Owners of small private pools want the floor vacuumed without standing over it with a pole. They need a corded robotic pool cleaner for flat and gently sloping floors. We sell online, so it travels assembled in a parcel and must work on the first evening. If it is started dry or jams, it must switch itself off. Emptying the dirt needs no tools, and a dead pump can be exchanged with a screwdriver.

It works in chlorinated water up to 35 °C and lies in the sun between runs. The supply is given: 24 V DC through a floating cable with its own start button, joined by a 7 mm two-core lead.

The shelf price is about €250, so factory cost should stay under €65. The maker moulds, welds, machines and assembles in house, and buys castings, sheet metal, extrusions, rubber, textiles, motors and electronics from regular suppliers.

| Item | Target or limit |
|---|---|
| Volume | 20,000 a year |
| Size without lead | 460 × 360 × 300 mm |
| Dry mass | 5 kg |
| Pool | 7 × 3.5 m, 1.8 m deep, slopes to 8° |
| One 60-minute cycle | sweeps 3 times the floor area |
| Cleaning width | 230 mm |
| Water filtered | 6 m³/h |
| Dirt | 2 litres; 0.5 kg wet; holds grit over 0.7 mm |
| Power | 24 V, 40 W |
| Sealing | IP68 |
| Lifted out full of water | 160 N on the grip; empties within 30 s |
| Pull on the lead | 100 N |
| Moving parts of the pump | out of reach of a 5.6 mm child's finger probe, also when opened |
| Life | 450 h, three seasons |
| Carton drop | 0.8 m, works afterwards |

The designer's answer:

## What the pool asks for

The floor is 24.5 m², so three sweeps are about 74 m² in an hour. With a 257 mm slot, 0.10 m/s gives 0.10 × 0.257 × 3600 = 93 m². The machine can therefore be slow, and needs little force. If it weighs only 5 N in water, an 8° slope takes 5 × sin 8° = 0.7 N.

I size the pump for 7 m³/h, to leave something for a filling bag. Out of the water the load is quite different: 160 N hangs on the grip, most of it water.

## One motor to suck, push and turn back

| Question | Chosen | Also weighed | Why it loses |
|---|---|---|---|
| Drive | the pump's own jet | geared wheels | a second motor, a gearbox and more wet seals, for 0.7 N |
| Pump | one reversible motor, a propeller at each end | two pumps facing apart | a second motor that idles half the time |
| New course | one axle end loose in a slot | compass and steered jet | sensors and an actuator; the price doesn't carry them |
| Access to dirt | filter in the base, pump in the lid | drawer underneath | a machine full of water would have to be turned over |

Through a 52 mm outlet, 7 m³/h leaves at 0.91 m/s and pushes with 1000 × 0.00194 × 0.91 = 1.8 N, before the flap's losses. That is over twice what the slope needs. The flap at the working end is blown open, and suction holds the other shut. When the motor reverses, the outlets change roles and so does the direction of travel.

## Leaving the old track

The rear axle's left end can move 2 mm either way in its slot, 242 mm from the right end. The wheels' drag throws it back at each reversal. The axle then stands 0.47° askew, and with a 254 mm wheelbase the path has a radius of about 31 m. Over a 7 m run that is a 13° bend and a sideways shift of 0.8 m. The board reverses the pump on a timer, so no sensor is needed at the walls.

## The pump

Each propeller is 55 mm across with a pitch of 34 mm. At 2,700 rpm without slip the pair's working end would move 12 m³/h; 7 allows for slip and the filter. I estimate 0.082 N m with the seals, against the motor's rated 0.09 and peak 0.18. That is 23 W at the shaft and about 1.25 A × 24 V = 30 W from the supply. The torque is within a tenth of the rating, so it has to be measured, and the propellers' pitch cut if it comes out higher.

A brushed motor has yet to show that it lasts 450 h, but it costs less than a brushless one with its driver. It drives directly through a stainless shaft in two 608 bearings. Twin-lip seals keep the water out at the shaft, and O-rings at the end caps. Resin fills the 5 mm round the stator; the motor's 6 W cross it with about 4 K.

Fingers are kept out twice. The outlet grille has slots of about 5 mm, whose outer face is 24 mm from the blades. Fins on the motor caps leave gaps of about 5 mm when the lid is open.

## Close to the floor, yet over a crest

Two 63 mm rollers lie on the floor before and behind the slot, so water is drawn in along the floor from the sides. They float 1.5 mm down and 10 mm up. The slot's lips end 12 mm above the floor; on an 8° crest the ground rises 9 mm between the wheels. The rollers are flooded, because each sealed tube would lift 6 N, more than the whole machine's weight in water.

The throat is about 22 × 180 mm, so dirt rises at about 0.4 m/s. It passes a rubber flap that shuts when the pump stops, and stays in a basket topped by a mesh bag, about 2.5 litres together.

## Upright in water, empty on the bank

The motor sits high, so two foam floats of about 0.47 litre each fill the shoulders of the lid, and two steel bars of 0.21 kg lie low in the base.

When lifted, the machine holds about 12 litres. Two drain flaps drop open by their own weight. One 36 mm hole, less its crossbar, passes about 0.75 l/s at a mean head of 100 mm, so 12 litres take some 16 s.

The lid's latch may carry much of the water. Even the whole 160 N, acting 7.25 mm in front of the middle of the hook's arm, 16 wide and 3 thick, gives 1160 / 24 + 160 / 48 = 52 MPa before its rib is counted. At the hook's tip, 9 mm out, it would be 63 MPa, about where acetal yields, so the stress with the rib has to be worked out before release, for sun-warmed acetal too.

With the motor in it, an open lid could tip the base over. It therefore swings 137°, until the handle rests on the ground.

## Pieces and processes

At 20,000 a year moulds pay for themselves. A thermoformed shell would have cheaper tools, but the shell carries sixteen screw bosses, which would all become glued parts.

| Pieces | Material | Process | What it asks of the shape |
|---|---|---|---|
| Shell, base, handle and its cap, liners, cable plate, button guide | ASA, for sun | injection moulding | 2.5 mm main walls, draft, shut-offs at 3° |
| Motor housing, caps, hinges | PBT-GF30 | injection moulding | bearing seats bored afterwards |
| Propellers | PP-GF30 | injection moulding | parting through the blades |
| Outlet rings and flaps, button, roller brackets, wheel retainers | acetal | injection moulding | snaps and sliding faces |
| Basket, bag frame, wheels, drain flaps | PP | injection moulding | wheel bores drilled |
| Tyres, brush, chin plug, screw caps | TPE | injection moulding | soft undercuts |
| Roller tubes; their plugs | PVC | sawn tube; moulded | cemented joint |
| Shaft, axles; trim weights | stainless 316 | turned; sawn | bar sizes |
| Bag; inlet flap | polyester fabric; EPDM | die cut | flat blanks |
| Floats | closed-cell foam | moulded | a foot at each end, draft both ways |

Motor, bearings, seals, O-rings, pins, screws and plugs are bought. The latch spring is wound from stainless 304 wire. The board is FR4, with a fuse, a bridge to reverse the motor, and a shunt whose current shows a jam or dry running.

## The lead

A hexagon moulded on the lead sits in the cable plate on the crown, so neither pull nor twist reaches the resin in the motor's neck. Two cores run on to a three-pole plug and the motor leaves on a two-pole one, so swapped plugs close no circuit.

## Assembly and repair

The motor block is closed and leak-tested first, then screwed up into the shell. Each outlet ring is snapped into its liner on the bench, and the pair is screwed on as one. Cable plate and floats follow. The base takes chin plug, brush, rollers, drains, weights, axles and wheels, then the latched-in filter. Two hinge pins join the halves.

For emptying, the owner presses the button, swings the lid and pinches out the basket. For a new pump, the liners come off with the outlet rings still in them. Their screws lie 35.1 mm from the shaft's axis, so a long screwdriver 5 mm thick keeps 35.1 − 2.5 = 32.6 mm away from it, and the rings reach out only 30.7 mm there. With screws nearer than 30.7 + 2.5 = 33.2 mm, the rings would have to be hooked out first. The cable plate comes off too, then four screws free the whole block. The lead's plug can be rewired, so the plate slides off it.

## Check against the brief

| Target | Verdict |
|---|---|
| Volume | met: moulded and bar-turned pieces suit 20,000 |
| Size | met: about 412 × 320 × 264 mm against 460 × 360 × 300 |
| Mass | met: 4.4 kg against 5 |
| Pool, 8° slope | clearance met, 12 mm against 9; climbing to be tested |
| Three sweeps an hour | to be tested: 3.8 at 0.10 m/s without stops; the timer must keep the time lost at the walls under a fifth |
| Width | slot met: 257 mm between its ends against 230; pick-up beyond the 180 mm throat to be tested |
| 6 m³/h | to be tested: 7 estimated, of which about 6.3 through the bag |
| Dirt | volume met: about 2.5 litres against 2; 0.5 kg wet, and grit at the corners of the 0.59 mm mesh bag, to be tested |
| 24 V, 40 W | to be tested: about 30 W estimated |
| IP68 at 1.8 m | to be tested |
| 160 N lift, 30 s | to be tested: 52 to 63 MPa at the latch without its rib, some 16 s |
| 100 N on the lead | to be tested: 50 N on each of two screws |
| Finger probe | met by size, with gaps of at most 5.2 mm against 5.6; pushed hard against the thin bars and fins, to be tested |
| 450 h | to be tested; brushes and seals decide |
| Carton drop | to be tested; through axles of 8 mm steel take blows on the wheels |
| Stops when dry or jammed | to be tested |
| Chlorine, sun, 35 °C | to be tested |
| Tool-free emptying | met: button, basket latches and bag frame open by hand |
| Travels assembled, works the first evening | assembly met: the owner only joins the lead's plug; sinking and first run to be tested |
| Pump exchange with a screwdriver | met: the liners come off with their rings; only parting a ring from its liner needs a thin hook as well, for the snaps |
| Cost | not costed: pieces, moulds and labour have to be added up against €65 before release; one motor, no drive gears and no navigation serve it |

Trade-offs I accept:

- The path is left to chance and the wheels' drag, so some spots are swept more often than others.
- The lid's seam, hinges and vents have no seals; I estimate that a tenth of the flow bypasses the bag.
- Turning an outlet ring aims the jet only weakly sideways, too little to skid the tyres.
- Lifted full, the machine hangs nose down.
- A fault on the board costs a whole motor block.

design.py (build123d, millimetres) builds the pieces and their assembly, and ends with product, the parts list, where each made piece names the folder of its shop programs. Its other words: bodies: what moves as one, the first standing still; joins: how the copies of a body hold; joints: a tree, each at 0 in the pose drawn; after: joints that move first; holds_by: the pair that keeps a setting, or hand, or load; lifted: off the floor for this move; stops: copies that meet at the end of a range; rolls: how it runs on the floor; springs: their two ends; cables: drawn only; order: each copy with the way it comes from, and how far; show: about six seconds of the product at work; slack: loose by nature, but captive; along: threaded on before the wire is fixed; in_place: wound, tied or threaded where it sits; limbs: a latch, tab or flap that bends as part of its piece; yearly: how many are made in a year; spec: the ratings, loads, sizes and flows of such a product; drives: what moves each axis; tools: tool points with their payload. Part 1 of 3:

FILE: design.py
"""Corded, jet-driven pool floor cleaner. x runs along its travel with the nose at -x, y across, z up."""
import math
from functools import cache

from build123d import *


SIDES = (-1, 1)
WALL, DRAFT = 2.5, 1
ROOT_R, THIN_ROOT_R, POST_ROOT_R = WALL / 2, 1.1, 0.8  # inside corners between walls, between thinner walls, and round small posts
SHUT_OFF = math.tan(math.radians(3))  # the lean of windows through which one half of a mould reaches past the other
SMALL, SMALL_PILOT, SMALL_CLEAR, SMALL_BOSS = 2.9, 2.3, 3.2, 6.5  # screws for plastics
LARGE, LARGE_PILOT, LARGE_CLEAR, LARGE_BOSS = 3.5, 2.8, 4, 8

# Body
NOSE_X, NOSE_SWEEP, CHIN_SWEEP, HALF_WIDTH, CORNER_R = 203, 8.5, 0.006, 137, 12
FLOOR_Z, CREASE_Z, SEAM_Z, ARCH_Z, CROWN_Z = 24, 50, 72, 157, 234
ARCH_END, ARCH_FOOT_X, SEAM_GAP, BAND = (140, 122), 184, 0.15, 8
PANEL = [(129.5, FLOOR_Z), (131.2, CREASE_Z), (133.1, 160)]  # y, z of the sunken side panel
PANEL_END_X = 188.5
CHIN = [(FLOOR_Z, 180), (32, 190), (44, 197.5), (58, 201.5), (SEAM_Z, NOSE_X)]  # z, x of nose and tail
CHIN_INSIDE = [(FLOOR_Z + WALL, 179.3), (34, 188.2), (45, 195), (58, 198.9), (SEAM_Z, NOSE_X - WALL)]
SHELL_NET = [  # control lines of a quarter of the shell: y, then x, z from the crown to the nose
    (0, [(0, 236), (36, 236), (68, 236), (82, 235), (99, 213), (126, 192), (152, 174), (175, 155), (191, 133), (201, 103), (203, 72), (204, 60)]),
    (24, [(0, 231), (36, 231), (67, 231), (82, 229), (99, 210), (126, 190), (152, 173), (175, 154), (190, 132), (200, 103), (203, 72), (204, 60)]),
    (43, [(0, 217), (35, 217), (65, 216), (82, 212), (100, 202), (126, 188), (151, 172), (174, 153), (189, 131), (199, 103), (202, 72), (203, 60)]),
    (63, [(0, 205), (34, 204), (62, 202), (81, 199), (101, 194), (126, 184), (151, 170), (173, 152), (188, 130), (198, 102), (201, 72), (202, 60)]),
    (90, [(0, 200), (33, 199), (59, 197), (80, 193), (101, 188), (126, 180), (150, 167), (172, 151), (187, 129), (197, 102), (200, 72), (201, 60)]),
    (116, [(0, 192), (32, 191), (57, 188), (79, 185), (100, 180), (124, 173), (148, 162), (171, 148), (186, 127), (195, 101), (197, 72), (198, 60)]),
    (135, [(0, 182), (31, 181), (55, 179), (77, 176), (97, 172), (121, 165), (145, 156), (168, 143), (184, 124), (193, 99), (195, 72), (196, 60)]),
    (137, [(0, 160), (29, 159), (52, 157), (72, 154), (91, 150), (112, 144), (133, 137), (153, 127), (168, 112), (177, 93), (180, 72), (181, 60)]),
    (138, [(0, 135), (25, 134), (45, 132), (63, 129), (80, 125), (97, 120), (114, 113), (130, 105), (143, 95), (152, 84), (156, 71), (157, 60)])]
SCALLOPS = [(10, 190, 72, 88, 13), (-135, 135, 105, 105, 13)]  # from x, to x, y at each end, half width
SCALLOP_DEPTH = 3
BONNET_Z, BONNET_Y, BONNET_FLANK, BONNET_DEPTH = (70, 182), (27, 74), 17, 1.8  # the crease that runs from the crown down round the button
LABEL_AT, LABEL_SIZE, LABEL_DEPTH = (100, 91), (34, 14), 0.25  # y, z of the recess for the maker's label
LAP_HEIGHT, LAP_INSET, LAP_LEAN = 3, 1.1, 0.7  # the base's tongue lies in a rebate of the shell
SIDE_EDGE_X, SIDE_EDGE_Z, TAB_WIDTH, TAB_Z = 88, 21, 24, 18.5
VENT_X, VENT_Y, VENT_D = -56, 50, 5

# Wheels
AXLE_X, AXLE_Z, AXLE_D, AXLE_LENGTH = 127, 72, 8, 293
AXLE_THREAD, AXLE_THREAD_DEPTH, AXLE_DRILL, AXLE_DRILL_DEPTH = 5, 11, 4.2, 15
CLIP_Y, CLIP_GROOVE_D, CLIP_GROOVE = 118.4, 6, 0.8  # DIN 6799 6
HUB_Y, HUB_D, NICHE_WALL, AXLE_BORE = 123, 14, 3.2, 8.2  # the wheels' hubs reach into niches of the base
NICHE_Y = HUB_Y - 0.3
PIVOT_Y, AXLE_SHIFT = NICHE_Y - NICHE_WALL / 2, 2  # the rear axle's left end lies in a slot
STEER = math.degrees(math.atan(AXLE_SHIFT / (2 * PIVOT_Y)))
WHEEL_Y, WHEEL_R, WHEEL_WIDTH, RIM_R, HUB_R, WHEEL_BORE = 140, 72, 20, 61, 20, 8.2
HUB_Z, DISH_Z, GROOVES, LUGS, LUG_CORE, WHEEL_RIBS = 10.5, 19, 40, 5, 37, 8
BEAD = [(0, 2.2), (1, 2.6), (1, 2.9), (0, 3.6)]  # out from the rim, z: the tyre is stretched over it
WHEEL_TURN = {(-1, -1): 71, (-1, 1): 58, (1, -1): 88, (1, 1): 20}

# Underside
ROLLER_X = {-1: -72, 1: 47}  # the front roller lies behind the front wheels
ROLLER_D, ROLLER_WALL, ROLLER_LENGTH = 63, 2, 236
ROLLER_Z, ROLLER_DROP, ROLLER_LIFT = ROLLER_D / 2, 1.5, 10  # the rollers lie on the floor, and ride over dirt and folds in slots
STUB_D, BRACKET_Y, BRACKET_Z, BRACKET_R, BRACKET_DEPTH = 10, 127, 36, 24, 6.5
BRACKET_PAD_X, BRACKET_PAD_D, BRACKET_PAD, BRACKET_PAD_LEAD = 21, 4, 0.8, 30
ROOF_Z, TUNNEL_Y, TUNNEL_R, AIR_HOLE_Y, AIR_HOLE_D = 74, 128, 29, 112, 2
SLOT_HALF, SLOT_RIB_Y, SLOT_RIB_Z, THROAT_Y, THROAT_Z = 11, 128.5, 12, 92, 18
BRUSH_X, BRUSH_Z, BRUSH_BACK, BRUSH_LENGTH, BRUSH_SCREW_Y = -26, 31, 4, 230, (-105, -35, 35, 105)
BRISTLE_D, BRISTLE_PITCH, BRISTLE_PRESS = 1.2, 5, 0.4
DRAIN_X, DRAIN_Z, DRAIN_REACH, DRAIN_D, DRAIN_OPEN = {-1: -162, 1: 100}, 20, 27, 36, 20
WEIGHT_X, WEIGHT_Z, WEIGHT_SIZE, WEIGHT_SCREW_Y = (-147, 165), 37, (20, 220, 6), 70

# Lid hinges and latch
HINGE_X, HINGE_Y, KNUCKLE_R, KNUCKLE_WIDTH, CHEEK, PIN_D, PIN_LENGTH = 203.5, 66, 3.5, 23.4, 4, 3, 32
HINGE_SCREW_X, HINGE_SCREW_Y, HINGE_SEAT_Z, HINGE_LEAF, GUSSET_X, GUSSET_ROOT_R = 171.5, 6, 128, 4, 178, 1
HEEL_LENGTH, HEEL_LEAN, STOP_RIB_Y, STOP_RIB = 8.5, 21.5, 4.5, 3  # heel and stop ribs stay behind the round knuckles
LID_OPEN = 136.7  # the open lid lies on its handle, so the robot can't tip over backward
BUTTON_Z, BUTTON_SIZE = 111, (19, 23)
BUTTON_BACK, BUTTON_TRAVEL, STEM_D, ARM_X = -180, 5, 8, -183
BUTTON_RIB_X, BUTTON_RIB_Y, BUTTON_RIB_Z = ARM_X - 0.5, (-17, 0, 17), 121.5
CATCH_X, CATCH_Z, CATCH_Y = (-191.4, -187), (62, 71), 18
CHIN_BARB, CHIN_BARB_Z, CHIN_BARB_LENGTH = 0.8, 31.4, 28
GUIDE_X, GUIDE_SEAT_Z, GUIDE_SCREW_X, GUIDE_SCREW_Y = -162, 131, -168.5, 38
SPRING_D, SPRING_WIRE, SPRING_COILS, SPRING_FREE, SPRING_SEAT_X = 12, 0.9, 6, 30, -184
SPRING_FITTED = GUIDE_X - SPRING_SEAT_X

# Handle, in its own leaning frame
HANDLE_AT, HANDLE_LEAN = (75.5, 0, 200), 16
POST_Y, POST_SIZE, POST_FLOOR, POST_SCREW_X, HANDLE_WALL = 56.5, (52, 17), 13, 11.5, 2.3
WING_SIZE, WING_X, WING_CORNER, WING_TOP, WING_SEAM, WING_UNDER, WING_R, WING_UNDER_R = (59, 212), 2.5, 17, 59, 56, 48.5, 500, 390
DIMPLE_PITCH, DIMPLES = (7.5, 8), (6, 24)
WING_RIB_X = (-13, 0, 13)
HANDLE = Plane(HANDLE_AT, x_dir=(math.cos(math.radians(HANDLE_LEAN)), 0, -math.sin(math.radians(HANDLE_LEAN))), z_dir=(math.sin(math.radians(HANDLE_LEAN)), 0, math.cos(math.radians(HANDLE_LEAN))))

# Crown
PLATE_SIZE, PLATE_SCREW_X, PLATE_SCREW_Z, PLATE_SEAT_Z, BOSS_TOP_Z, LEAD_D = (42, 34), 30, 236, 237, 243, 7
COLLAR_D, COLLAR_HEIGHT, SCREW_CAP_D, RELIEF_D = 9.4, 2.2, 13, 9.6
RELIEF_FLATS, RELIEF_HEIGHT = 13, 5  # the hexagon of the strain relief
SPRUE_X, SPRUE_D = -17, 6
LEAD_PLUG_X, LEAD_PLUG_Y, LEAD_PLUG_R = 150, 185, 12

# Outlets
PUMP_Z, LINER_Z, LINER_R, LINER_WALL, LINER_X = 192, 188, 37, 2.2, 86
FLANGE_SIZE, FLANGE_Z, FLANGE_THICK, DIAL_STEP, DIAL_R, RING_TURN = (44.5, 43), 187.5, 1.6, 7.5, (34.8, 37.5), 45
LINER_EDGE_R = 0.3  # on the flange's rim and mouth, in place of feather edges
COLLAR_R, COLLAR_LENGTH, DUCT_R, DUCT_X = 28, 9, 28.8, 60
RING_R, RING_LENGTH, RING_SEAT, FLAP_R, FLAP_THICK = 29.8, 27, 1.7, 28.3, 2
FLAP_PIN_UP, FLAP_PIN_OUT, FLAP_PIN_D, FLAP_PIN_LENGTH, FLAP_KNUCKLE, FLAP_OPEN = 29, 2.5, 2, 20, 12, 70
FLAP_PAD, FLAP_HEEL, GRILLE_BARS, GRILLE_PITCH, GRILLE_BAR, GRILLE_DEPTH = 2.35, 6.2, 8, 6.2, 1.4, 6
FLAP_NOTCH_AT, FLAP_NOTCH = (-12, 20), (4, 2.5)
SPEED_SCREW_UP, SPEED_SCREW_Z, SPEED_SCREW_D, SPEED_SCREW_LENGTH, SPEED_SCREW_TRAVEL = 32.95, 24.9, 3, 10, 4.25

# Motor block
CAN_X, CAN_R, CAN_BORE, RIM_OUT, GLAND_R, GLAND_DEPTH, CAP_THICK = 44, 32.5, 30.1, 34.7, 31.9, 5.3, 3
GLAND_MOUTH_R, GLAND_LEAD, SPIGOT_R, SPIGOT_LENGTH, CAP_SEAL = 32.7, 2.2, 30, 10, (59, 2.5)  # the O-ring is squeezed by 24%, behind a lead-in of 20 degrees
CAP_PILOT_R, CAP_RIBS, CAGE_FINS, CAGE_R, CAGE_FIN = 29.6, 6, 24, (26.5, 30.2), 2
BULKHEAD_X, PILOT_D, STATOR_R, STATOR_LENGTH, STATOR_SCREW_Y = 14, 18, 25, 52, 12.5
CAP_SCREWS = [(up * 18.5, side * 33.3) for up in SIDES for side in SIDES]  # up and across from the shaft
LUG_CORES = [(up * 19.4, side * 29.3) for up in SIDES for side in SIDES]
LINER_SCREWS = [(-33, side * 12) for side in SIDES]
MOUNTS = [(x * 20, y * 42) for x in SIDES for y in SIDES]
EAR, NECK_D, POT_D, POT_Z, JACKET_Z, CROWN_BOSS_Z = 4, 15, 11, 224, 227, 226
BEARING_SEAT, BEARING_WIDTH, WAVE_GAP, JOURNAL_D = 22.01, 7, 0.5, 8.005  # H7 seats, k5 journals
TRACK_D, TRACK_LEAD_D, SHIM, NUT_WASHER = 7.8, 6.8, 1, 1.6  # the track of an 8 mm lip seal is 0.2 under the journal, so that the bearing passes it untouched
BEARING_X, SEAL_X, SHAFT_D, SHAFT_BODY_D, SHAFT_SEAT_D, SHAFT_THREAD, SHAFT_FLAT = 37.5, 47, 8, 10, 6, 4, 2.1
PROP_X, PROP_LENGTH, PROP_R, PROP_HUB_D, BLADES, BLADE_SWEEP, BLADE_THICK, SHAFT_END = 60, 12, 27.5, 12, 3, 64, 2, 81
BLADE_RISE, BLADE_EDGE, THREAD_PITCH = 6, 1, 0.7  # a pitch of 34
BLADE_LAND, BLADE_STEP_LEAN = 1.1, 5  # the parting runs on past a blade's edges, and drops back at a lean
BOARD_X, BOARD_R, BOARD_BORE, BOARD_THICK, BOARD_SCREW_Y = 23.5, 27.5, 13, 1.6, 21.5
BOARD_NOTCHES, NOTCH_D = (27.5, -25), 8  # up from the shaft: supply cores, motor wires
SOCKETS, SOCKET_PITCH, SOCKET_HOLE, WIRE_D = (15.5, -13.5), 2.5, 1, 1.5
SUPPLY_POLES, MOTOR_POLES = 3, 2  # the supply uses the outer two of three poles, so that swapped plugs close no circuit
FILLER_ANGLE = 136  # of each bead of resin under the board

# Filter and floats
DECK_Z = ROOF_Z + WALL
BASKET_SIZE, BASKET_RIM, RIM_Z, SKIRT_Z, FILTER_TAPER = (200, 212), (238, 248), 99, 87, 10
SPIGOT_SIZE, SPIGOT_HEIGHT, SOCKET_FLARE, GUIDE_RIB_X = (2 * SLOT_HALF + 5, 2 * THROAT_Y + 4), 10, 5, 30
KEEPER_X, KEEPER_Z, KEEPER_HALF, KEEPER_SILL = 134, (63.5, 66.5), (26, 10), 6.5  # the base's keepers for the basket's latches
LATCH_Z, LATCH_ARM_X, LATCH_TIP_X, LATCH_HALF = KEEPER_Z[0] - 0.3, KEEPER_X + 2, AXLE_X + AXLE_D / 2 + AXLE_SHIFT / 2 + 0.5, 5
LATCH_ROOT_HALF, LATCH_STRIP = LATCH_HALF + (RIM_Z - LATCH_Z) * SHUT_OFF, 6.7
RIDGE_Z, INLET_X, INLET_LENGTH, PEG_X, PEG_PITCH, PEGS, PEG_HOLE, PEG_HEAD = 89, (-12, 5), 176, 11, 42, 5, 3, 5
INLET_FLAP_SIZE, INLET_FLAP_R = (32, 188, 1), 3
BAG_TOP, MESH, HEM, SEAM_ALLOWANCE, BAG_FOLD, HEM_SQUEEZE = 142, 0.5, 10, 10, 1.5, 0.15
FRAME_RIM, FRAME_BARS, FRAME_SEAT_Z = (233.6, 243.6), (56, 60), RIM_Z + MESH - HEM_SQUEEZE
HOOK_X, HOOK_Y, HOOK_HALF, HOOK_ROOT_Z = 80, 40, 8, FRAME_SEAT_Z + 1  # two hooks on each side of the frame, and two on each end
FLOAT_Y, FLOAT_WIDTH, FLOAT_Z, FLOAT_TOP, FLOAT_X, FLOAT_FOOT_Z, FLOAT_SCREW_X, FLOAT_SEAT_Z = 93, 54, 146, 183, (127, 152), 120, 60, 165


# ---------------------------------------------------------------- planes, outlines and the skin

def above(z):
    return Plane.XY.offset(z)


def across(x):
    """The plane square to the travel at x: its x is y, its y is z."""
    return Plane.YZ.offset(x)


def beside(y):
    """The plane square to the axles at y: its x is x, its y is z; it faces -y."""
    return Plane.XZ.offset(-y)


def on_shaft(end, x):
    """The frame on the pump shaft at x from the middle: its z points to that end, its x up."""
    return Plane((end * x, 0, PUMP_Z), x_dir=(0, 0, 1), z_dir=(end, 0, 0))


def outline(plane, *corners):
    face = Face(Wire.make_polygon([plane.from_local_coords(corner) for corner in corners]))
    return face if face.normal_at().dot(plane.z_dir) > 0 else Face(Wire.make_polygon([plane.from_local_coords(corner) for corner in corners[::-1]]))


def half_section(*corners):
    """r, z corners of a round piece."""
    return outline(Plane.XZ, *corners)


def pegs(d, z0, z1, places, draft=0.7):
    """Upright round posts or core pins: d across at z1, growing by their draft toward the root at z0."""
    root, way = d / 2 + abs(z1 - z0) * math.tan(math.radians(draft)), (0, 0, math.copysign(1, z1 - z0))
    return [Solid.make_cone(root, d / 2, abs(z1 - z0), Plane((x, y, z0), z_dir=way)) if draft else Solid.make_cylinder(d / 2, abs(z1 - z0), Plane((x, y, z0), z_dir=way)) for x, y in places]


def pilots(d, mouth, floor, places):
    """Drafted holes for thread-forming screws: d across where the thread grips, 5 below the mouth."""
    return pegs(d - 2 * (abs(floor - mouth) - 5) * math.tan(math.radians(0.55)), mouth, floor, places, 0.55)


def block(xs, ys, zs):
    return Solid.make_box(*(abs(b - a) for a, b in (xs, ys, zs)), Plane((min(xs), min(ys), min(zs))))


def rod(d, start, end):
    way = Vector(end) - Vector(start)
    return Solid.make_cylinder(d / 2, way.length, Plane(start, z_dir=way))


def pin_hole(d, length):
    """A hole along y, formed by two drafted pins that meet in its middle."""
    return [Plane.XZ * pin for side in SIDES for pin in pegs(d, side * length, 0, [(0, 0)], 0.6)]


def ridges(part):
    """The edges at which a solid has a sharp outside corner. Those of a room become the inside corners of the piece."""
    normals, sharp = {}, ShapeList()
    for face in part.faces():
        for edge in face.edges():
            normal = face.normal_at(edge @ 0.5)
            other = normals.setdefault(edge, normal)
            if normal.get_angle(other) > 50 and normal.cross(other).dot(edge % 0.5) > 0:
                sharp.append(edge)
    return sharp


def blend(points, t):
    """The point at t on the cubic B-spline of these control points, which runs from the first to the last."""
    points = [points[0] * 2 - points[1], *points, points[-1] * 2 - points[-2]]
    i = min(int(t), len(points) - 4)
    f = t - i
    weights = ((1 - f) ** 3, 3 * f ** 3 - 6 * f * f + 4, -3 * f ** 3 + 3 * f * f + 3 * f + 1, f ** 3)
    return sum((point * (weight / 6) for point, weight in zip(points[i:i + 4], weights)), Vector())


def scallop(point):
    """How deep the lens-shaped scallops of the shoulders, and the flanks of the bonnet, sink the skin here."""
    depth, up = 0, (point.Z - BONNET_Z[0]) / (BONNET_Z[1] - BONNET_Z[0])
    if point.X < 0 < up < 1:
        aside = (abs(point.Y) - BONNET_Y[0] - (BONNET_Y[1] - BONNET_Y[0]) * up) / BONNET_FLANK
        depth += BONNET_DEPTH * math.sin(math.pi * up) * max(1 - aside * aside, 0) ** 2
    for x0, x1, y0, y1, half in SCALLOPS:
        along = (abs(point.X) - x0) / (x1 - x0)
        if 0 < along < 1:
            swell = math.sin(math.pi * along)
            aside = (abs(point.Y) - y0 - (y1 - y0) * math.sin(along * math.pi / 2)) / (half * swell ** 0.4)
            depth += SCALLOP_DEPTH * swell * max(1 - aside * aside, 0) ** 2
    return depth


def moved_out(grid, amount):
    """The grid of the skin moved along its normals by amount(point); its first and last sections stay level."""
    def step(line, k):
        return line[min(k + 1, len(line) - 1)] - line[max(k - 1, 0)]
    columns, out = list(zip(*grid)), []
    for i, row in enumerate(grid):
        normals = [step(columns[j], i).cross(step(row, j)).normalized() for j in range(len(row))]
        out.append([point + (normal if 0 < i < len(grid) - 1 else Vector(normal.X, normal.Y)) * amount(point) for point, normal in zip(row, normals)])
    return out


@cache
def skin_grid():
    lines = [(-y, line) for y, line in SHELL_NET[:0:-1]] + SHELL_NET
    net = [[Vector(-x, y, z) for x, z in line[:0:-1]] + [Vector(x, y, z) for x, z in line] for y, line in lines]
    stations = [[blend(line, i / 2) for line in net] for i in range(2 * len(net[0]) - 1)]
    return moved_out([[blend(row, j / 4) for j in range(4 * len(net) - 3)] for row in stations], lambda point: -scallop(point))


@cache
def skin(out=0.0):
    """The solid under the shell's outer face, or under a face parallel to it."""
    rows = moved_out(skin_grid(), lambda point: out)
    return Solid.make_loft([Wire([Edge.make_spline(row, parameters=list(range(len(row)))), Edge.make_line(row[-1], row[0])]) for row in rows])


def under_seam(rise=0.0):
    """All that lies below the arched seam between shell and base."""
    (x, z), far = ARCH_END, 400
    with BuildPart() as below:
        with BuildSketch(Plane.XZ.shift_origin((0, 0, rise))):
            with BuildLine():
                ThreePointArc((-x, z), (0, ARCH_Z), (x, z))
                Polyline((x, z), (ARCH_FOOT_X, SEAM_Z), (far, SEAM_Z), (far, -far), (-far, -far), (-far, SEAM_Z), (-ARCH_FOOT_X, SEAM_Z), (-x, z))
            make_face()
        extrude(amount=far, both=True)
    return below.part


def lap(play=0.0):
    """All that lies within the tongue of the seam, whose leaning face leads the lid in; with play, within the shell's rebate."""
    (x, z), lean = ARCH_END, math.tan(math.radians(DRAFT))

    def flank(side, inset, rise):
        def corner(x, z):
            return Vector(x, side * (HALF_WIDTH - inset + play - (ARCH_Z - z) * lean), z + rise)
        legs = [corner(x, z), corner(ARCH_FOOT_X, SEAM_Z), corner(ARCH_FOOT_X, SEAM_Z - 5), corner(-ARCH_FOOT_X, SEAM_Z - 5), corner(-ARCH_FOOT_X, SEAM_Z), corner(-x, z)]
        return Face(Wire([Edge.make_three_point_arc(legs[-1], corner(0, ARCH_Z), legs[0]), *(Edge.make_line(a, b) for a, b in zip(legs, legs[1:]))]))

    foot, top = (LAP_INSET - LAP_LEAN / LAP_HEIGHT, -1), (LAP_INSET + LAP_LEAN, LAP_HEIGHT + play)
    with BuildPart() as tongue:
        loft([flank(-1, *foot), flank(-1, *top), flank(1, *top), flank(1, *foot)], ruled=True)
        loft([base_plan(SEAM_Z + rise, NOSE_X - inset + play, inset - play) for inset, rise in (foot, top)])
        add(under_seam(-0.5), mode=Mode.SUBTRACT)
    return tongue.part


def liner_cone(grow, end=-1, start=LINER_X - WALL, length=130):
    """The drafted tube of an outlet liner, grown beyond its bore."""
    r, slope = LINER_R + grow, math.tan(math.radians(0.6))
    return Solid.make_cone(r, r + length * slope, length, Plane((end * start, 0, LINER_Z), z_dir=(end, 0, 0)))


def oval(x, size):
    """The outline of the button, facing the nose."""
    with BuildSketch(Plane((x, 0, BUTTON_Z), x_dir=(0, -1, 0), z_dir=(-1, 0, 0))) as sketch:
        Ellipse(*size)
    return sketch.sketch


def button_window(length=50):
    width, height = (size + 0.15 for size in BUTTON_SIZE)
    with BuildPart() as window:
        loft([oval(ARM_X + 0.5, (width, height)), oval(ARM_X + 0.5 - length, (width + length / 100, height + length / 100))])
    return window.part


# ---------------------------------------------------------------- shell and what it carries

HANDLE_SCREWS = [(x * POST_SCREW_X, y * POST_Y) for x in SIDES for y in SIDES]
HINGE_SCREWS = [(HINGE_SCREW_X, side * HINGE_Y + y * HINGE_SCREW_Y) for side in SIDES for y in SIDES]
GUIDE_SCREWS = [(GUIDE_SCREW_X, side * GUIDE_SCREW_Y) for side in SIDES]
FLOAT_SCREWS = [(x * FLOAT_SCREW_X, y * FLOAT_Y) for x in SIDES for y in SIDES]
PLATE_SCREWS = [(side * PLATE_SCREW_X, 0) for side in SIDES]
VENTS = [(VENT_X, side * VENT_Y) for side in SIDES]


def handle_towers(size, top, drop, lead=0.0):
    """Upright towers that locate the posts, cut off square to the handle's screws at top."""
    with BuildPart() as towers:
        for seat in (HANDLE.from_local_coords((x, y, POST_FLOOR - WALL)) for x, y in HANDLE_SCREWS):
            with BuildSketch(above(seat.Z - drop)):
                with Locations((seat.X - 1, seat.Y)):
                    SlotOverall(*size)
            extrude(amount=drop + 8, taper=DRAFT)
        split(bisect_by=HANDLE.offset(top), keep=Keep.BOTTOM)
        if lead:  # clears the round corners in the posts
            chamfer(towers.faces().filter_by(HANDLE).edges(), lead)
    return towers.part


def crown_holes():
    """Air vents, the way of the lead, and the holes for the screws of the cable plate."""
    return pegs(VENT_D, PUMP_Z, CROWN_Z - 16, VENTS, 0) + pegs(NECK_D + 0.6, CROWN_BOSS_Z, CROWN_Z + 2, [(0, 0)], 0) + pegs(SMALL_PILOT, CROWN_BOSS_Z - 1, CROWN_Z + 2, PLATE_SCREWS, 0)


def tower_holes():
    """The holes for the screws of the handle."""
    seats = [HANDLE.from_local_coords((x, y, POST_FLOOR - WALL / 2)) for x, y in HANDLE_SCREWS]
    return pegs(LARGE_CLEAR + 0.8, PUMP_Z, CROWN_Z - 14, [(seat.X, seat.Y) for seat in seats], 0)


def hinge_notches():
    half = KNUCKLE_WIDTH / 2 + CHEEK + 0.6
    return [block((NOSE_X - 13, NOSE_X + 7), (side * HINGE_Y - half, side * HINGE_Y + half), (SEAM_Z, SEAM_Z + KNUCKLE_R + 0.8)) for side in SIDES]


def stop_rib(y):
    with BuildPart() as rib:
        extrude(outline(beside(y), (-198.8, CATCH_Z[1]), (ARM_X - 0.25, CATCH_Z[1]), (ARM_X, 92), (-199.5, 92), (-201.5, SEAM_Z + LAP_HEIGHT + 2), (-199.5, SEAM_Z + LAP_HEIGHT + 1)), 2, both=True)
        extrude(outline(Plane.YZ, (y - 0.65, CATCH_Z[1] - 1), (y + 0.65, CATCH_Z[1] - 1), (y + 0.95, 93), (y - 0.95, 93)), NOSE_X + 5, both=True, mode=Mode.INTERSECT)
    return rib.part


def make_shell():
    with BuildPart() as label:
        with BuildSketch(across(-NOSE_X)):
            with Locations(LABEL_AT):
                RectangleRounded(*LABEL_SIZE, 2.5)
        extrude(amount=20)
        add(skin(-LABEL_DEPTH), mode=Mode.SUBTRACT)
    with BuildPart() as room:
        add(skin(-WALL))
        add(pegs(LARGE_BOSS, CROWN_Z, PUMP_Z + EAR, MOUNTS) + pegs(LARGE_BOSS, CROWN_Z, FLOAT_SEAT_Z, FLOAT_SCREWS)
            + pegs(LARGE_BOSS, ARCH_Z, HINGE_SEAT_Z, HINGE_SCREWS) + pegs(SMALL_BOSS, LINER_Z - 20, GUIDE_SEAT_Z, GUIDE_SCREWS)
            + pegs(SMALL_BOSS, CROWN_Z + 2, CROWN_BOSS_Z, PLATE_SCREWS), mode=Mode.SUBTRACT)
        ribs = [(place, HINGE_SEAT_Z) for place in HINGE_SCREWS] + [(place, GUIDE_SEAT_Z) for place in GUIDE_SCREWS]  # ribs tie these bosses to the wall
        ribs += [((BUTTON_RIB_X, y), BUTTON_RIB_Z) for y in BUTTON_RIB_Y]  # ribs keep the pressed button in line with its window
        for (x, y), z in ribs:
            wall = math.copysign(NOSE_X, x)
            extrude(outline(above(z), (x, y - 0.6), (wall, y - 0.6), (wall, y + 0.6), (x, y + 0.6)), 35, dir=(0, 0, 1), taper=-0.6, mode=Mode.SUBTRACT)
    with BuildPart() as shell:
        add(skin())
        with BuildSketch(above(SEAM_Z)):  # finger lip under the button
            with Locations((-NOSE_X + 4, 0)):
                Ellipse(6, 38)
        with BuildSketch(above(SEAM_Z + 8)):
            with Locations((-NOSE_X + 5, 0)):
                Ellipse(4, 34)
        loft()
        add(handle_towers((16, 11.8), POST_FLOOR, 22, 0.5))
        add([room.part, under_seam(SEAM_GAP), handle_towers((11.8, 7.8), POST_FLOOR - WALL, 24)], mode=Mode.SUBTRACT)
        add([lap(SEAM_GAP), label.part], mode=Mode.SUBTRACT)
        for side in SIDES:  # ribs that stop the button and rest on the catch
            add(stop_rib(side * 6))
        add([liner_cone(LINER_WALL + 0.2, end) for end in SIDES] + [button_window()] + crown_holes() + tower_holes() + hinge_notches(), mode=Mode.SUBTRACT)
        add(pilots(LARGE_PILOT, PUMP_Z + EAR, PUMP_Z + EAR + 18, MOUNTS) + pilots(LARGE_PILOT, FLOAT_SEAT_Z, FLOAT_SEAT_Z + 25, FLOAT_SCREWS)
            + pilots(LARGE_PILOT, HINGE_SEAT_Z, HINGE_SEAT_Z + 19, HINGE_SCREWS) + pilots(SMALL_PILOT, GUIDE_SEAT_Z, GUIDE_SEAT_Z + 20, GUIDE_SCREWS), mode=Mode.SUBTRACT)
    return shell.part


def arch(top, r):
    """The cylinder that bends the wing across the robot."""
    return Solid.make_cylinder(r, 200, Plane((-100, 0, top - r), x_dir=(0, 0, -1), z_dir=(1, 0, 0)))


def wing_plan(z, inset=0.0):
    with BuildSketch(above(z)) as sketch:
        with Locations((WING_X, 0)):
            RectangleRounded(WING_SIZE[0] - 2 * inset, WING_SIZE[1] - 2 * inset, WING_CORNER - inset)
    return sketch.sketch


def post_plan(z, y, inset=0.0, flare=0.0):
    with BuildSketch(above(z)) as sketch:
        with Locations((0, y)):
            RectangleRounded(POST_SIZE[0] - 2 * inset, POST_SIZE[1] - 2 * inset + 2 * flare, 4.5 - inset)
    return sketch.sketch


def make_handle():
    with BuildPart() as hollow:
        loft([wing_plan(30, HANDLE_WALL + 0.6), wing_plan(WING_TOP, HANDLE_WALL)])
        add(arch(WING_UNDER + HANDLE_WALL, WING_UNDER_R), mode=Mode.SUBTRACT)
        for side in SIDES:
            loft([post_plan(POST_FLOOR + WALL, side * POST_Y, HANDLE_WALL + 0.1), post_plan(WING_SEAM, side * POST_Y, HANDLE_WALL - 0.4)])
        fillet(ridges(hollow.part).filter_by_position(Axis.Z, POST_FLOOR, WING_SEAM), THIN_ROOT_R)
        add(pegs(LARGE_BOSS - 0.5, POST_FLOOR, POST_FLOOR + 16, HANDLE_SCREWS), mode=Mode.SUBTRACT)
        with BuildSketch(above(WING_UNDER - 2)):  # ribs stiffen the grip between the posts
            with Locations(*[(WING_X + x, 0) for x in WING_RIB_X]):
                Rectangle(1.7, 2 * POST_Y - POST_SIZE[1] + 2)
        extrude(amount=WING_TOP - WING_UNDER, taper=DRAFT, mode=Mode.SUBTRACT)
    with BuildPart() as sockets:  # for the shell's towers
        for side in SIDES:
            loft([post_plan(-13, side * POST_Y, HANDLE_WALL - 0.3), post_plan(POST_FLOOR, side * POST_Y, HANDLE_WALL)])
        fillet(sockets.edges().group_by(Axis.Z)[-1], THIN_ROOT_R)
    with BuildPart() as handle:
        loft([wing_plan(30, 0.6), wing_plan(WING_TOP)])
        add(arch(WING_UNDER, WING_UNDER_R), mode=Mode.SUBTRACT)
        fillet(handle.faces().filter_by(GeomType.CYLINDER).sort_by(SortBy.AREA)[-1].edges(), 2)
        for side in SIDES:
            loft([post_plan(-12, side * POST_Y, 0.3), post_plan(WING_SEAM - 4, side * POST_Y, -0.4)])
            root = WING_UNDER - POST_Y ** 2 / (2 * WING_UNDER_R)
            loft([post_plan(root + z, side * POST_Y, 0.1, flare) for z, flare in ((-6, 0), (-3.5, 0.7), (-0.5, 2.1), (3, 5))])  # blends into the wing
            fillet(handle.edges(Select.NEW).sort_by(lambda edge: side * edge.center().Y)[-1], THIN_ROOT_R)
        add(arch(WING_SEAM, WING_R), mode=Mode.INTERSECT)
        add([hollow.part, sockets.part], mode=Mode.SUBTRACT)
        add(pegs(LARGE_PILOT - 0.15, POST_FLOOR + 17, POST_FLOOR, HANDLE_SCREWS, 0.55), mode=Mode.SUBTRACT)
        add(HANDLE.to_local_coords(skin(0.2)), mode=Mode.SUBTRACT)
    return handle.part


def make_handle_cap():
    with BuildPart() as lip:  # locates the cap for welding
        extrude(wing_plan(40, HANDLE_WALL + 0.45), 20)
        extrude(wing_plan(40, HANDLE_WALL + 1.95), 20, mode=Mode.SUBTRACT)
        add(arch(WING_SEAM + 1, WING_R), mode=Mode.INTERSECT)
        add(arch(WING_SEAM - 2, WING_R), mode=Mode.SUBTRACT)
    with BuildPart() as cap:
        extrude(wing_plan(40, 0.3), 25)
        add(arch(WING_TOP, WING_R), mode=Mode.INTERSECT)
        fillet(cap.faces().sort_by(Axis.Z)[-1].edges(), 1.5)
        add(arch(WING_SEAM, WING_R), mode=Mode.SUBTRACT)
        add(lip.part)
        grid = [place.position for place in GridLocations(*DIMPLE_PITCH, *DIMPLES).local_locations]
        with Locations(*[(WING_X + p.X, p.Y, WING_TOP - WING_R + math.sqrt(WING_R ** 2 - p.Y ** 2) + 0.2) for p in grid]):
            Cone(1, 2.4, 2, mode=Mode.SUBTRACT)
    return cap.part


def make_cable_plate():
    with BuildPart() as plate:
        with BuildSketch(above(CROWN_Z - 25)):
            Ellipse(*PLATE_SIZE)
        extrude(amount=35)
        add(skin(WALL), mode=Mode.INTERSECT)
        revolve(half_section((0, CROWN_Z), (11, CROWN_Z), (10.5, PLATE_SEAT_Z + 1), (7.5, BOSS_TOP_Z), (0, BOSS_TOP_Z)), Axis.Z)
        add(pegs(SCREW_CAP_D, CROWN_Z, PLATE_SEAT_Z, PLATE_SCREWS) + pegs(COLLAR_D, PLATE_SEAT_Z, PLATE_SEAT_Z + COLLAR_HEIGHT, PLATE_SCREWS, 0))
        ribs = [(x + rib.position.X, y + rib.position.Y) for x, y in PLATE_SCREWS for rib in PolarLocations(COLLAR_D / 2 - 0.2, 8).local_locations]
        add(pegs(0.8, PLATE_SEAT_Z, PLATE_SEAT_Z + COLLAR_HEIGHT, ribs))  # they bite into the soft screw caps
        add(skin(0.02), mode=Mode.SUBTRACT)
        with BuildSketch(above(CROWN_Z - 3)):  # pocket that holds the lead's strain relief against pull and twist
            RegularPolygon(RELIEF_FLATS / 2 + 0.2, 6, major_radius=False)
        extrude(amount=3 + RELIEF_HEIGHT - 0.2, taper=DRAFT, mode=Mode.SUBTRACT)
        add(pegs(RELIEF_D, CROWN_Z, BOSS_TOP_Z, [(0, 0)]) + pegs(NECK_D + 1, CROWN_Z - 3, CROWN_Z + 0.5, [(0, 0)]), mode=Mode.SUBTRACT)
        add(pegs(SPRUE_D + 2, CROWN_Z - 2, CROWN_Z + 0.8, [(SPRUE_X, 0)]), mode=Mode.SUBTRACT)  # clears the scar of the shell's sprue
        add(pegs(6.2, PLATE_SCREW_Z, BOSS_TOP_Z, PLATE_SCREWS, 0) + pegs(SMALL_CLEAR, CROWN_Z - 2, PLATE_SEAT_Z, PLATE_SCREWS, 0), mode=Mode.SUBTRACT)
    return plate.part


def make_screw_cap():
    r, bore = SCREW_CAP_D / 2, (COLLAR_D - 0.5) / 2
    with BuildPart() as cap:
        with BuildSketch(Plane.XZ):
            with BuildLine():
                Polyline((r - 0.1, 2.2), (r, 0), (bore + 0.3, 0), (bore, 0.3), (bore, 2.6), (0, 2.6), (0, 3.8), (r - 2.5, 3.6))
                RadiusArc((r - 2.5, 3.6), (r - 0.1, 2.2), 3)
            make_face()
        revolve(axis=Axis.Z)
    return cap.part


def make_button():
    width, height = BUTTON_SIZE
    dimple, dimple_r = (-NOSE_X - 10.5, 0, BUTTON_Z - 7), 16
    with BuildPart() as hollow:
        loft([oval(BUTTON_BACK, (width - 2, height - 2)), oval(-210, (width - 2.5, height - 2.5))])
        add(skin(-1.8), mode=Mode.INTERSECT)
        fillet(hollow.faces().sort_by(Axis.X)[0].edges(), THIN_ROOT_R)
        with Locations(dimple):
            Sphere(dimple_r + 2.2, mode=Mode.SUBTRACT)
        with BuildSketch(across(-210)):  # ribs that seat the spring
            with Locations((0, BUTTON_Z)):
                Rectangle(SPRING_D + 5, 2)
                Rectangle(2, SPRING_D + 5)
        extrude(amount=SPRING_SEAT_X + 210, taper=0.7, mode=Mode.SUBTRACT)
        add([across(0) * peg for peg in pegs(STEM_D + 0.8, -210, -190, [(0, BUTTON_Z)], DRAFT)], mode=Mode.SUBTRACT)
    hook, tip = CATCH_Z[0] - 0.4, CATCH_X[1] - 3.5
    with BuildPart() as barb:  # a ledge on three ramps that let the lid click shut
        with BuildSketch(across(ARM_X)):
            with Locations((0, hook - 1.4)):
                Rectangle(16, 2.8)
            with Locations(*[(y, hook - 6) for y in (-7, 0, 7)]):
                Rectangle(2, 10)
        extrude(amount=tip - ARM_X, taper=0.8)
        extrude(outline(Plane.XZ, (ARM_X, hook), (tip, hook), (tip, hook - 1.2), (ARM_X, hook - 11)), 9, both=True, mode=Mode.INTERSECT)
    with BuildPart() as brace:  # keeps the hook from bending off the catch when the robot hangs by its handle
        top, edge = BUTTON_Z - height + 1, CATCH_X[1] + 0.6
        extrude(outline(across(ARM_X), (-1.6, hook - 1), (1.6, hook - 1), (1.6, top), (-1.6, top)), 13, dir=(-1, 0, 0), taper=DRAFT)
        extrude(outline(Plane.XZ, (ARM_X, hook - 1), (edge, hook - 1), (edge, CATCH_Z[1] + 1), (ARM_X - 12, top), (ARM_X, top)), 2, both=True, mode=Mode.INTERSECT)
    with BuildPart() as arm:
        add([block((ARM_X, BUTTON_BACK), (-8, 8), (hook - 11, BUTTON_Z - height + 1.8)), barb.part, brace.part])
        roots = arm.edges().filter_by_position(Axis.X, ARM_X - 0.01, ARM_X + 0.01).filter_by_position(Axis.Y, -7, 7).filter_by_position(Axis.Z, hook - 0.1, top - 1)
        fillet(roots, THIN_ROOT_R)
    with BuildPart() as button:
        loft([oval(BUTTON_BACK, BUTTON_SIZE), oval(-210, (width - 0.3, height - 0.3))])
        add(skin(0.4), mode=Mode.INTERSECT)
        with Locations(dimple):
            Sphere(dimple_r, mode=Mode.SUBTRACT)
        add(hollow.part, mode=Mode.SUBTRACT)
        stem = Plane((0, 0, BUTTON_Z), x_dir=(0, 1, 0), z_dir=(1, 0, 0))
        revolve(stem * half_section((0, -190), (STEM_D / 2 + 0.4, -190), (STEM_D / 2 - 0.25, -151), (STEM_D / 2 - 0.7, -150), (0, -150)), Axis(stem.origin, stem.z_dir))
        revolve(stem * half_section((0, -194), (1.8, -194), (2.3, -150), (0, -150)), Axis(stem.origin, stem.z_dir), mode=Mode.SUBTRACT)
        add(arm.part)
    return button.part


def make_button_guide():
    stop, back = BUTTON_BACK + BUTTON_TRAVEL, GUIDE_X + 3
    with BuildPart() as guide:
        with BuildSketch(across(GUIDE_X)):
            with Locations((0, BUTTON_Z)):
                Circle(10)
            Polygon((-10, BUTTON_Z), (10, BUTTON_Z), (GUIDE_SCREW_Y - 6, GUIDE_SEAT_Z), (6 - GUIDE_SCREW_Y, GUIDE_SEAT_Z), align=None)
        extrude(amount=back - GUIDE_X)
        half, top = GUIDE_SCREW_Y + 6, GUIDE_SEAT_Z + 0.06  # the shelf that is screwed to the shell, and stops the button
        extrude(outline(across(back), (-half, top - 2.96), (half, top - 2.96), (half, top), (-half, top)), back - stop, dir=(-1, 0, 0), taper=0.6)
        add(rod(13, (back, 0, BUTTON_Z), (back + 3, 0, BUTTON_Z)))
        add([across(0) * pin for pin in pegs(STEM_D + 0.2, back + 3, GUIDE_X, [(0, BUTTON_Z)])], mode=Mode.SUBTRACT)
        add(pegs(SMALL_CLEAR, GUIDE_SEAT_Z - 4, GUIDE_SEAT_Z, GUIDE_SCREWS, 0), mode=Mode.SUBTRACT)
    return guide.part


def make_latch_spring():
    with BuildPart() as spring:
        with BuildSketch():
            Circle(SPRING_D / 2)
            Circle(SPRING_D / 2 - SPRING_WIRE, mode=Mode.SUBTRACT)
        extrude(amount=SPRING_FITTED)
    return spring.part


def from_pin(r, lean):
    """x, z of a point at r from the hinge's pin, leaning back from the upright."""
    return r * math.sin(math.radians(lean)), r * math.cos(math.radians(lean))


def make_hinge():
    seat, screw = HINGE_SEAT_Z - SEAM_Z, HINGE_SCREW_X - HINGE_X
    with BuildPart() as hinge:
        with BuildSketch(Plane.XZ) as profile:
            Polygon((-1.8, 0), (0, 0), from_pin(HEEL_LENGTH, HEEL_LEAN), (-1.8, HEEL_LENGTH), align=None)  # the heel covers the shell's notch, and stops the open lid when the robot is lifted
            fillet(profile.vertices().sort_by(Axis.Y)[-2:], 1)
            Polygon((0, -2), (0, KNUCKLE_R), (-7.5, 4), (screw + 9.5, seat), (screw - 6, seat), (screw - 6, seat - HINGE_LEAF), (screw + 5.8, seat - HINGE_LEAF), (-11.4, -2), align=None)
            Circle(KNUCKLE_R)
        extrude(amount=KNUCKLE_WIDTH / 2, both=True, taper=0.5)
        add(pin_hole(PIN_D + 0.15, KNUCKLE_WIDTH), mode=Mode.SUBTRACT)
        add(pegs(LARGE_CLEAR, seat - HINGE_LEAF, seat + 1, [(screw, side * HINGE_SCREW_Y) for side in SIDES], 0), mode=Mode.SUBTRACT)
    return hinge.part


def make_float():
    (inner, outer), half, foot = FLOAT_X, FLOAT_WIDTH / 2, FLOAT_FOOT_Z
    with BuildPart() as foam:
        with BuildSketch(Plane.XZ):
            with BuildLine():
                ThreePointArc((1 - outer, FLOAT_Z + 4), (0, FLOAT_TOP), (outer - 1, FLOAT_Z + 4))
                legs = Polyline((outer - 1, FLOAT_Z + 4), (outer, FLOAT_Z), (outer - 2, foot), (inner + 2, foot), (inner, FLOAT_Z), (0, FLOAT_Z))
                mirror(legs, Plane.YZ)
            make_face()
        extrude(amount=half + 1, both=True)
        extrude(outline(Plane.YZ, (half - 2, foot - 1), (half, FLOAT_Z), (half - 1.3, FLOAT_TOP + 1), (1.3 - half, FLOAT_TOP + 1), (-half, FLOAT_Z), (2 - half, foot - 1)), outer + 1, both=True, mode=Mode.INTERSECT)
        screws = [(side * FLOAT_SCREW_X, 0) for side in SIDES]
        add(pegs(15, FLOAT_Z, FLOAT_SEAT_Z, screws, 2) + pegs(LARGE_BOSS - 0.4, FLOAT_TOP, FLOAT_SEAT_Z, screws), mode=Mode.SUBTRACT)
    return foam.part


# ---------------------------------------------------------------- outlets

def make_liner():
    """The front liner; the rear one is the same piece, turned round."""
    wall = on_shaft(-1, LINER_X)
    axis, inner = Axis(wall.origin, wall.z_dir), DUCT_X - LINER_X
    with BuildPart() as recess:
        add(liner_cone(0, start=LINER_X))
        fillet(recess.faces().sort_by(Axis.X)[-1].edges(), THIN_ROOT_R)
    with BuildPart() as liner:
        with BuildSketch(across(-70)):
            with Locations((0, FLANGE_Z)):
                Ellipse(*FLANGE_SIZE)
        extrude(amount=-130)
        add(skin(0.05), mode=Mode.SUBTRACT)
        add(liner_cone(LINER_WALL))
        add(skin(FLANGE_THICK), mode=Mode.INTERSECT)
        fillet(liner.faces().filter_by(GeomType.EXTRUSION).edges().filter_by(lambda edge: edge.length > FLANGE_SIZE[0]), LINER_EDGE_R)
        add(recess.part, mode=Mode.SUBTRACT)
        fillet(liner.edges(Select.NEW), LINER_EDGE_R)
        revolve(wall * half_section((0, -1), (DUCT_R + 2.2, -1), (DUCT_R + 1.9, inner), (0, inner)), axis)  # duct round the propeller
        fillet(liner.edges(Select.NEW), THIN_ROOT_R)
        add([wall * peg for peg in pegs(9.4, -1, inner, LINER_SCREWS)])
        revolve(wall * half_section((0, 1), (COLLAR_R + 0.5, 1), (COLLAR_R + 0.5, 0), (COLLAR_R + 0.1, -0.5), (COLLAR_R, -COLLAR_LENGTH), (DUCT_R, -COLLAR_LENGTH),
                                    (DUCT_R + 0.2, inner + 1), (DUCT_R + 0.8, inner), (0, inner)), axis, mode=Mode.SUBTRACT)
        add([wall * peg for peg in pegs(5.9, 0, inner + WALL, LINER_SCREWS) + pegs(SMALL_CLEAR, inner + WALL, inner, LINER_SCREWS, 0)], mode=Mode.SUBTRACT)
        for side in SIDES:  # stops for the ring's pointer
            add(wall * block((RING_R + 0.8, RING_R + 5.5), (side, side * 4), (-1, 4.6)).rotate(Axis.Z, side * RING_TURN))
        face = skin(FLANGE_THICK).faces().sort_by(SortBy.AREA)[-1]
        ticks = []
        for turn in (math.radians(k * DIAL_STEP) for k in range(-6, 7)):  # the dial that the ring is set by
            (a, normal), (b, _) = (face.find_intersection_points(Axis(wall.from_local_coords((r * math.cos(turn), r * math.sin(turn), 130)), (1, 0, 0)))[0] for r in DIAL_R)
            seat = Plane(a, x_dir=b - a, z_dir=normal - (b - a) * (normal.dot(b - a) / (b - a).dot(b - a)))
            ticks.append(seat * block((0, (b - a).length), (-0.3, 0.3), (-0.3, 1)))
        add(ticks, mode=Mode.SUBTRACT)
    return liner.part

def make_outlet_ring():
    spigot, end, mouth, pin = COLLAR_R - 0.2, -COLLAR_LENGTH - 3, RING_LENGTH, RING_LENGTH + FLAP_PIN_OUT
    with BuildPart() as barbs:
        revolve(half_section((spigot - 1, -COLLAR_LENGTH), (COLLAR_R + 0.7, -COLLAR_LENGTH), (COLLAR_R + 0.7, -COLLAR_LENGTH - 0.6), (spigot - 0.1, end), (spigot - 1, end)), Axis.Z)
        Box(12, 80, 80, mode=Mode.INTERSECT)
    with BuildPart() as guards:
        revolve(half_section((FLAP_R + 0.4, mouth), (RING_R + 0.9, mouth), (RING_R + 0.7, mouth + 3), (FLAP_R + 0.5, mouth + 3)), Axis.Z)
        with BuildSketch(above(mouth)):
            for x, y, length, width in ((7, 0, 20, 80), (-RING_R, 0, 30, 46)):
                with Locations((x, y)):
                    Rectangle(length, width)
        extrude(amount=4, mode=Mode.INTERSECT)
    with BuildPart() as grille:  # slots of 4.8, 24 from the blades, keep a child's finger from the propeller
        with BuildSketch(above(RING_SEAT)):
            with GridLocations(0, GRILLE_PITCH, 1, GRILLE_BARS):
                Rectangle(2 * RING_R, GRILLE_BAR)
        extrude(amount=GRILLE_DEPTH, taper=DRAFT)
        with BuildSketch(above(RING_SEAT)):
            Rectangle(GRILLE_BAR, 2 * RING_R)
        extrude(amount=GRILLE_DEPTH - 1, taper=DRAFT)
        add(pegs(2 * spigot, 0, mouth, [(0, 0)], 0), mode=Mode.INTERSECT)
    with BuildPart() as ring:
        revolve(half_section((26.25, end), (spigot - 0.4, end), (spigot, end + 1), (spigot, RING_SEAT - 0.1), (RING_R, RING_SEAT + 0.15), (RING_R, mouth - 6), (RING_R + 0.9, mouth - 4),
                             (RING_R + 0.9, mouth), (27.5, mouth), (27.2, 4), (26.1, RING_SEAT)), Axis.Z)
        add([barbs.part, guards.part, grille.part])
        add([block((x * 6, x * 7.4), (y * 22, y * 40), (end, -0.5)) for x in SIDES for y in SIDES], mode=Mode.SUBTRACT)  # slits free the two snap fingers
        add(block((RING_R - 1, RING_R + 2.6), (-1, 1), (RING_SEAT, 8)))  # pointer
        for side in SIDES:  # lugs of the flap's pin
            with BuildSketch(beside(side * (FLAP_KNUCKLE / 2 + 0.3))):
                with Locations((FLAP_PIN_UP, pin)):
                    Circle(2.2)
                Polygon((FLAP_PIN_UP - 2.2, mouth - 1), (FLAP_PIN_UP - 1, mouth - 4), (FLAP_PIN_UP + 2.2, mouth - 1), (FLAP_PIN_UP + 2.2, pin), (FLAP_PIN_UP - 2.2, pin), align=None)
            extrude(amount=-side * (FLAP_PIN_LENGTH - FLAP_KNUCKLE - 0.6) / 2, taper=DRAFT)
        extrude(outline(Plane.XZ, (FLAP_PIN_UP - 1, mouth - 4.2), (FLAP_PIN_UP + FLAP_PAD, mouth - 1.1), (FLAP_PIN_UP + FLAP_PAD, mouth), (FLAP_PIN_UP - 1, mouth)), FLAP_KNUCKLE / 2 + 1, both=True, taper=DRAFT)
        front, back, top = SPEED_SCREW_Z - 0.2, SPEED_SCREW_Z - SPEED_SCREW_LENGTH, SPEED_SCREW_UP + 2.9  # lug of the speed screw
        extrude(outline(Plane.XZ, (RING_R - 1, back), (top - 0.6, back), (top, back + 0.6), (top, front), (RING_R - 1, front)), 3, both=True, taper=3)
        add(pegs(SPEED_SCREW_D, back, front, [(SPEED_SCREW_UP, 0)], 0), mode=Mode.SUBTRACT)
        add(rod(FLAP_PIN_D - 0.05, (FLAP_PIN_UP, -20, pin), (FLAP_PIN_UP, 20, pin)), mode=Mode.SUBTRACT)
    return ring.part


def heel_corner(along, forward):
    """A point of the flap's heel, from the pin. The heel meets the ring's pad at full opening, or the speed screw before."""
    lean = math.radians(FLAP_OPEN) - math.atan2(FLAP_PIN_OUT, FLAP_PAD)
    return FLAP_PIN_UP + along * math.cos(lean) - forward * math.sin(lean), FLAP_PIN_OUT + along * math.sin(lean) + forward * math.cos(lean)


def make_outlet_flap():
    with BuildPart() as flap:
        revolve(half_section((0, 0), (FLAP_R, 0), (FLAP_R, FLAP_THICK - 0.3), (FLAP_R - 0.5, FLAP_THICK), (7.5, FLAP_THICK), (7, FLAP_THICK + 0.9), (1.2, FLAP_THICK + 1.1), (0.8, FLAP_THICK + 0.6), (0, FLAP_THICK + 0.6)), Axis.Z)
        with BuildSketch(above(FLAP_THICK)):
            with PolarLocations(17.5, GROOVES):
                Rectangle(19, 0.6)
        extrude(amount=-0.4, mode=Mode.SUBTRACT)
        with BuildSketch(above(FLAP_THICK)):  # notch for a fingernail
            with Locations(FLAP_NOTCH_AT):
                Rectangle(*FLAP_NOTCH)
        extrude(amount=-1, mode=Mode.SUBTRACT)
        add(block((FLAP_PIN_UP - 2.8, 40), (-FLAP_PIN_LENGTH / 2 - 0.4, FLAP_PIN_LENGTH / 2 + 0.4), (0, 5)), mode=Mode.SUBTRACT)
        with BuildSketch(Plane.XZ):
            with Locations((FLAP_PIN_UP, FLAP_PIN_OUT)):
                Circle(2.2)
            Polygon((FLAP_PIN_UP - 6, 0), (FLAP_PIN_UP - 1.5, 0), heel_corner(0, 0), heel_corner(FLAP_HEEL, 0), heel_corner(FLAP_HEEL - 0.8, 1.8), heel_corner(1.5, 3), (FLAP_PIN_UP - 6, FLAP_THICK), align=None)
        extrude(amount=FLAP_KNUCKLE / 2, both=True)
        for side in SIDES:  # ribs on its back
            extrude(outline(Plane.XY, (-8, side * 3.6), (FLAP_PIN_UP - 3.6, side * 3.6), (FLAP_PIN_UP - 3.6, side * 5), (-8, side * 5)), 2.8, dir=(0, 0, -1), taper=2)
        add(pegs(1.9, FLAP_PIN_OUT, FLAP_PIN_OUT + FLAP_HEEL, [(SPEED_SCREW_UP, 0)], 0), mode=Mode.SUBTRACT)  # way for the 1.5 key
        add(rod(FLAP_PIN_D + 0.25, (FLAP_PIN_UP, -20, FLAP_PIN_OUT), (FLAP_PIN_UP, 20, FLAP_PIN_OUT)), mode=Mode.SUBTRACT)
    return flap.part


# ---------------------------------------------------------------- motor block

def motor_bore(z):
    """The radius of the motor's drafted chamber."""
    return CAN_BORE - 0.6 * (z - GLAND_DEPTH + CAN_X) / (BULKHEAD_X - GLAND_DEPTH + CAN_X)


def board_bore(z):
    """The radius of the board's drafted chamber."""
    return CAN_BORE - 0.3 * (CAN_X - GLAND_DEPTH - z) / (CAN_X - GLAND_DEPTH - BULKHEAD_X - WALL)


def core_holes(start, end):
    """The ways of the lead's two cores, close enough to keep the resin in its cup."""
    return [rod(WIRE_D + 0.1, (start, side * SOCKET_PITCH / 2, 0), (end, side * SOCKET_PITCH / 2, 0)) for side in SIDES]


def make_motor_housing():
    """Built along z, with x up: a sealed can with a bulkhead between motor and board."""
    wall = BULKHEAD_X + WALL
    mouth = [(CAN_BORE, GLAND_DEPTH), (GLAND_R, GLAND_DEPTH), (GLAND_R, GLAND_LEAD), (GLAND_MOUTH_R, 0), (RIM_OUT, 0), (RIM_OUT, GLAND_DEPTH + 0.5), (CAN_R, GLAND_DEPTH + 4)]
    with BuildPart() as can:
        revolve(half_section((PILOT_D / 2, BULKHEAD_X), (motor_bore(BULKHEAD_X), BULKHEAD_X), *[(r, depth - CAN_X) for r, depth in mouth], *[(r, CAN_X - depth) for r, depth in mouth[::-1]],
                             (board_bore(wall), wall), (PILOT_D / 2, wall)), Axis.Z)
        fillet([face.outer_wire().edge() for face in can.faces().filter_by(Plane.XY).filter_by_position(Axis.Z, BULKHEAD_X - 1, wall + 1)], ROOT_R)
        with BuildSketch(above(CAN_X - 12)) as lugs:
            with Locations(*CAP_SCREWS):
                Circle(3.3)
            for x, y in CAP_SCREWS:
                Polygon((x - 3.3, y), (x + 3.3, y), (x + 3.5, y * 0.7), (x - 3.5, y * 0.7), align=None)
            Circle(CAN_R - 0.4, mode=Mode.SUBTRACT)
        extrude(amount=12)
        extrude(Pos(0, 0, 12 - 2 * CAN_X) * lugs.sketch, 12)
        for end in SIDES:  # the O-ring's lead-in runs on through the lugs
            rim, gland = end * CAN_X, end * (CAN_X - GLAND_LEAD)
            revolve(half_section((0, rim), (GLAND_MOUTH_R, rim), (GLAND_R, gland), (0, gland)), Axis.Z, mode=Mode.SUBTRACT)
        for z, y in MOUNTS:  # slotted ears
            side = math.copysign(1, y)
            extrude(outline(beside(side * (CAN_R - 1.5)), (-0.07, z - 7), (EAR + 0.07, z - 7), (EAR + 0.07, z + 7), (-0.07, z + 7)), abs(y) + 6.5 - CAN_R, dir=(0, side, 0), taper=0.6)
            fillet(can.edges(Select.NEW), ROOT_R)
            with BuildSketch(across(-1)):
                with Locations((y, z)):
                    Circle(LARGE_CLEAR / 2)
                    Polygon((0, -side * LARGE_CLEAR / 2), (side * 6, -side * (LARGE_CLEAR / 2 + 0.1)), (side * 6, side * (LARGE_CLEAR / 2 + 0.1)), (0, side * LARGE_CLEAR / 2), align=None)
            extrude(amount=EAR + 2, mode=Mode.SUBTRACT)
        add(rod(NECK_D, (CAN_BORE + 0.5, 0, 0), (CROWN_Z - PUMP_Z, 0, 0)))
        fillet(can.edges(Select.NEW), ROOT_R)
        add([rod(POT_D, (POT_Z - PUMP_Z, 0, 0), (CROWN_Z - PUMP_Z, 0, 0)), *core_holes(STATOR_R, POT_Z - PUMP_Z)], mode=Mode.SUBTRACT)  # cup for the resin
        posts = [(0, side * BOARD_SCREW_Y) for side in SIDES]
        add(pegs(SMALL_BOSS, wall, BOARD_X, posts))
        add(pilots(SMALL_PILOT, BOARD_X, BULKHEAD_X, posts) + pegs(3.4, BULKHEAD_X, wall, [(0, side * STATOR_SCREW_Y) for side in SIDES], 0), mode=Mode.SUBTRACT)
        for end in SIDES:
            add(pilots(SMALL_PILOT, end * CAN_X, end * (CAN_X - 12), CAP_SCREWS) + pegs(2.6, end * CAN_X, end * (CAN_X - 10), LUG_CORES), mode=Mode.SUBTRACT)
        with BuildSketch(above(BULKHEAD_X - ROOT_R)):  # ways for the wires
            with Locations((26.3, 0), (-23.5, 0)):
                RectangleRounded(5, 8, 2)
        extrude(amount=WALL + 2 * ROOT_R, mode=Mode.SUBTRACT)
    return can.part
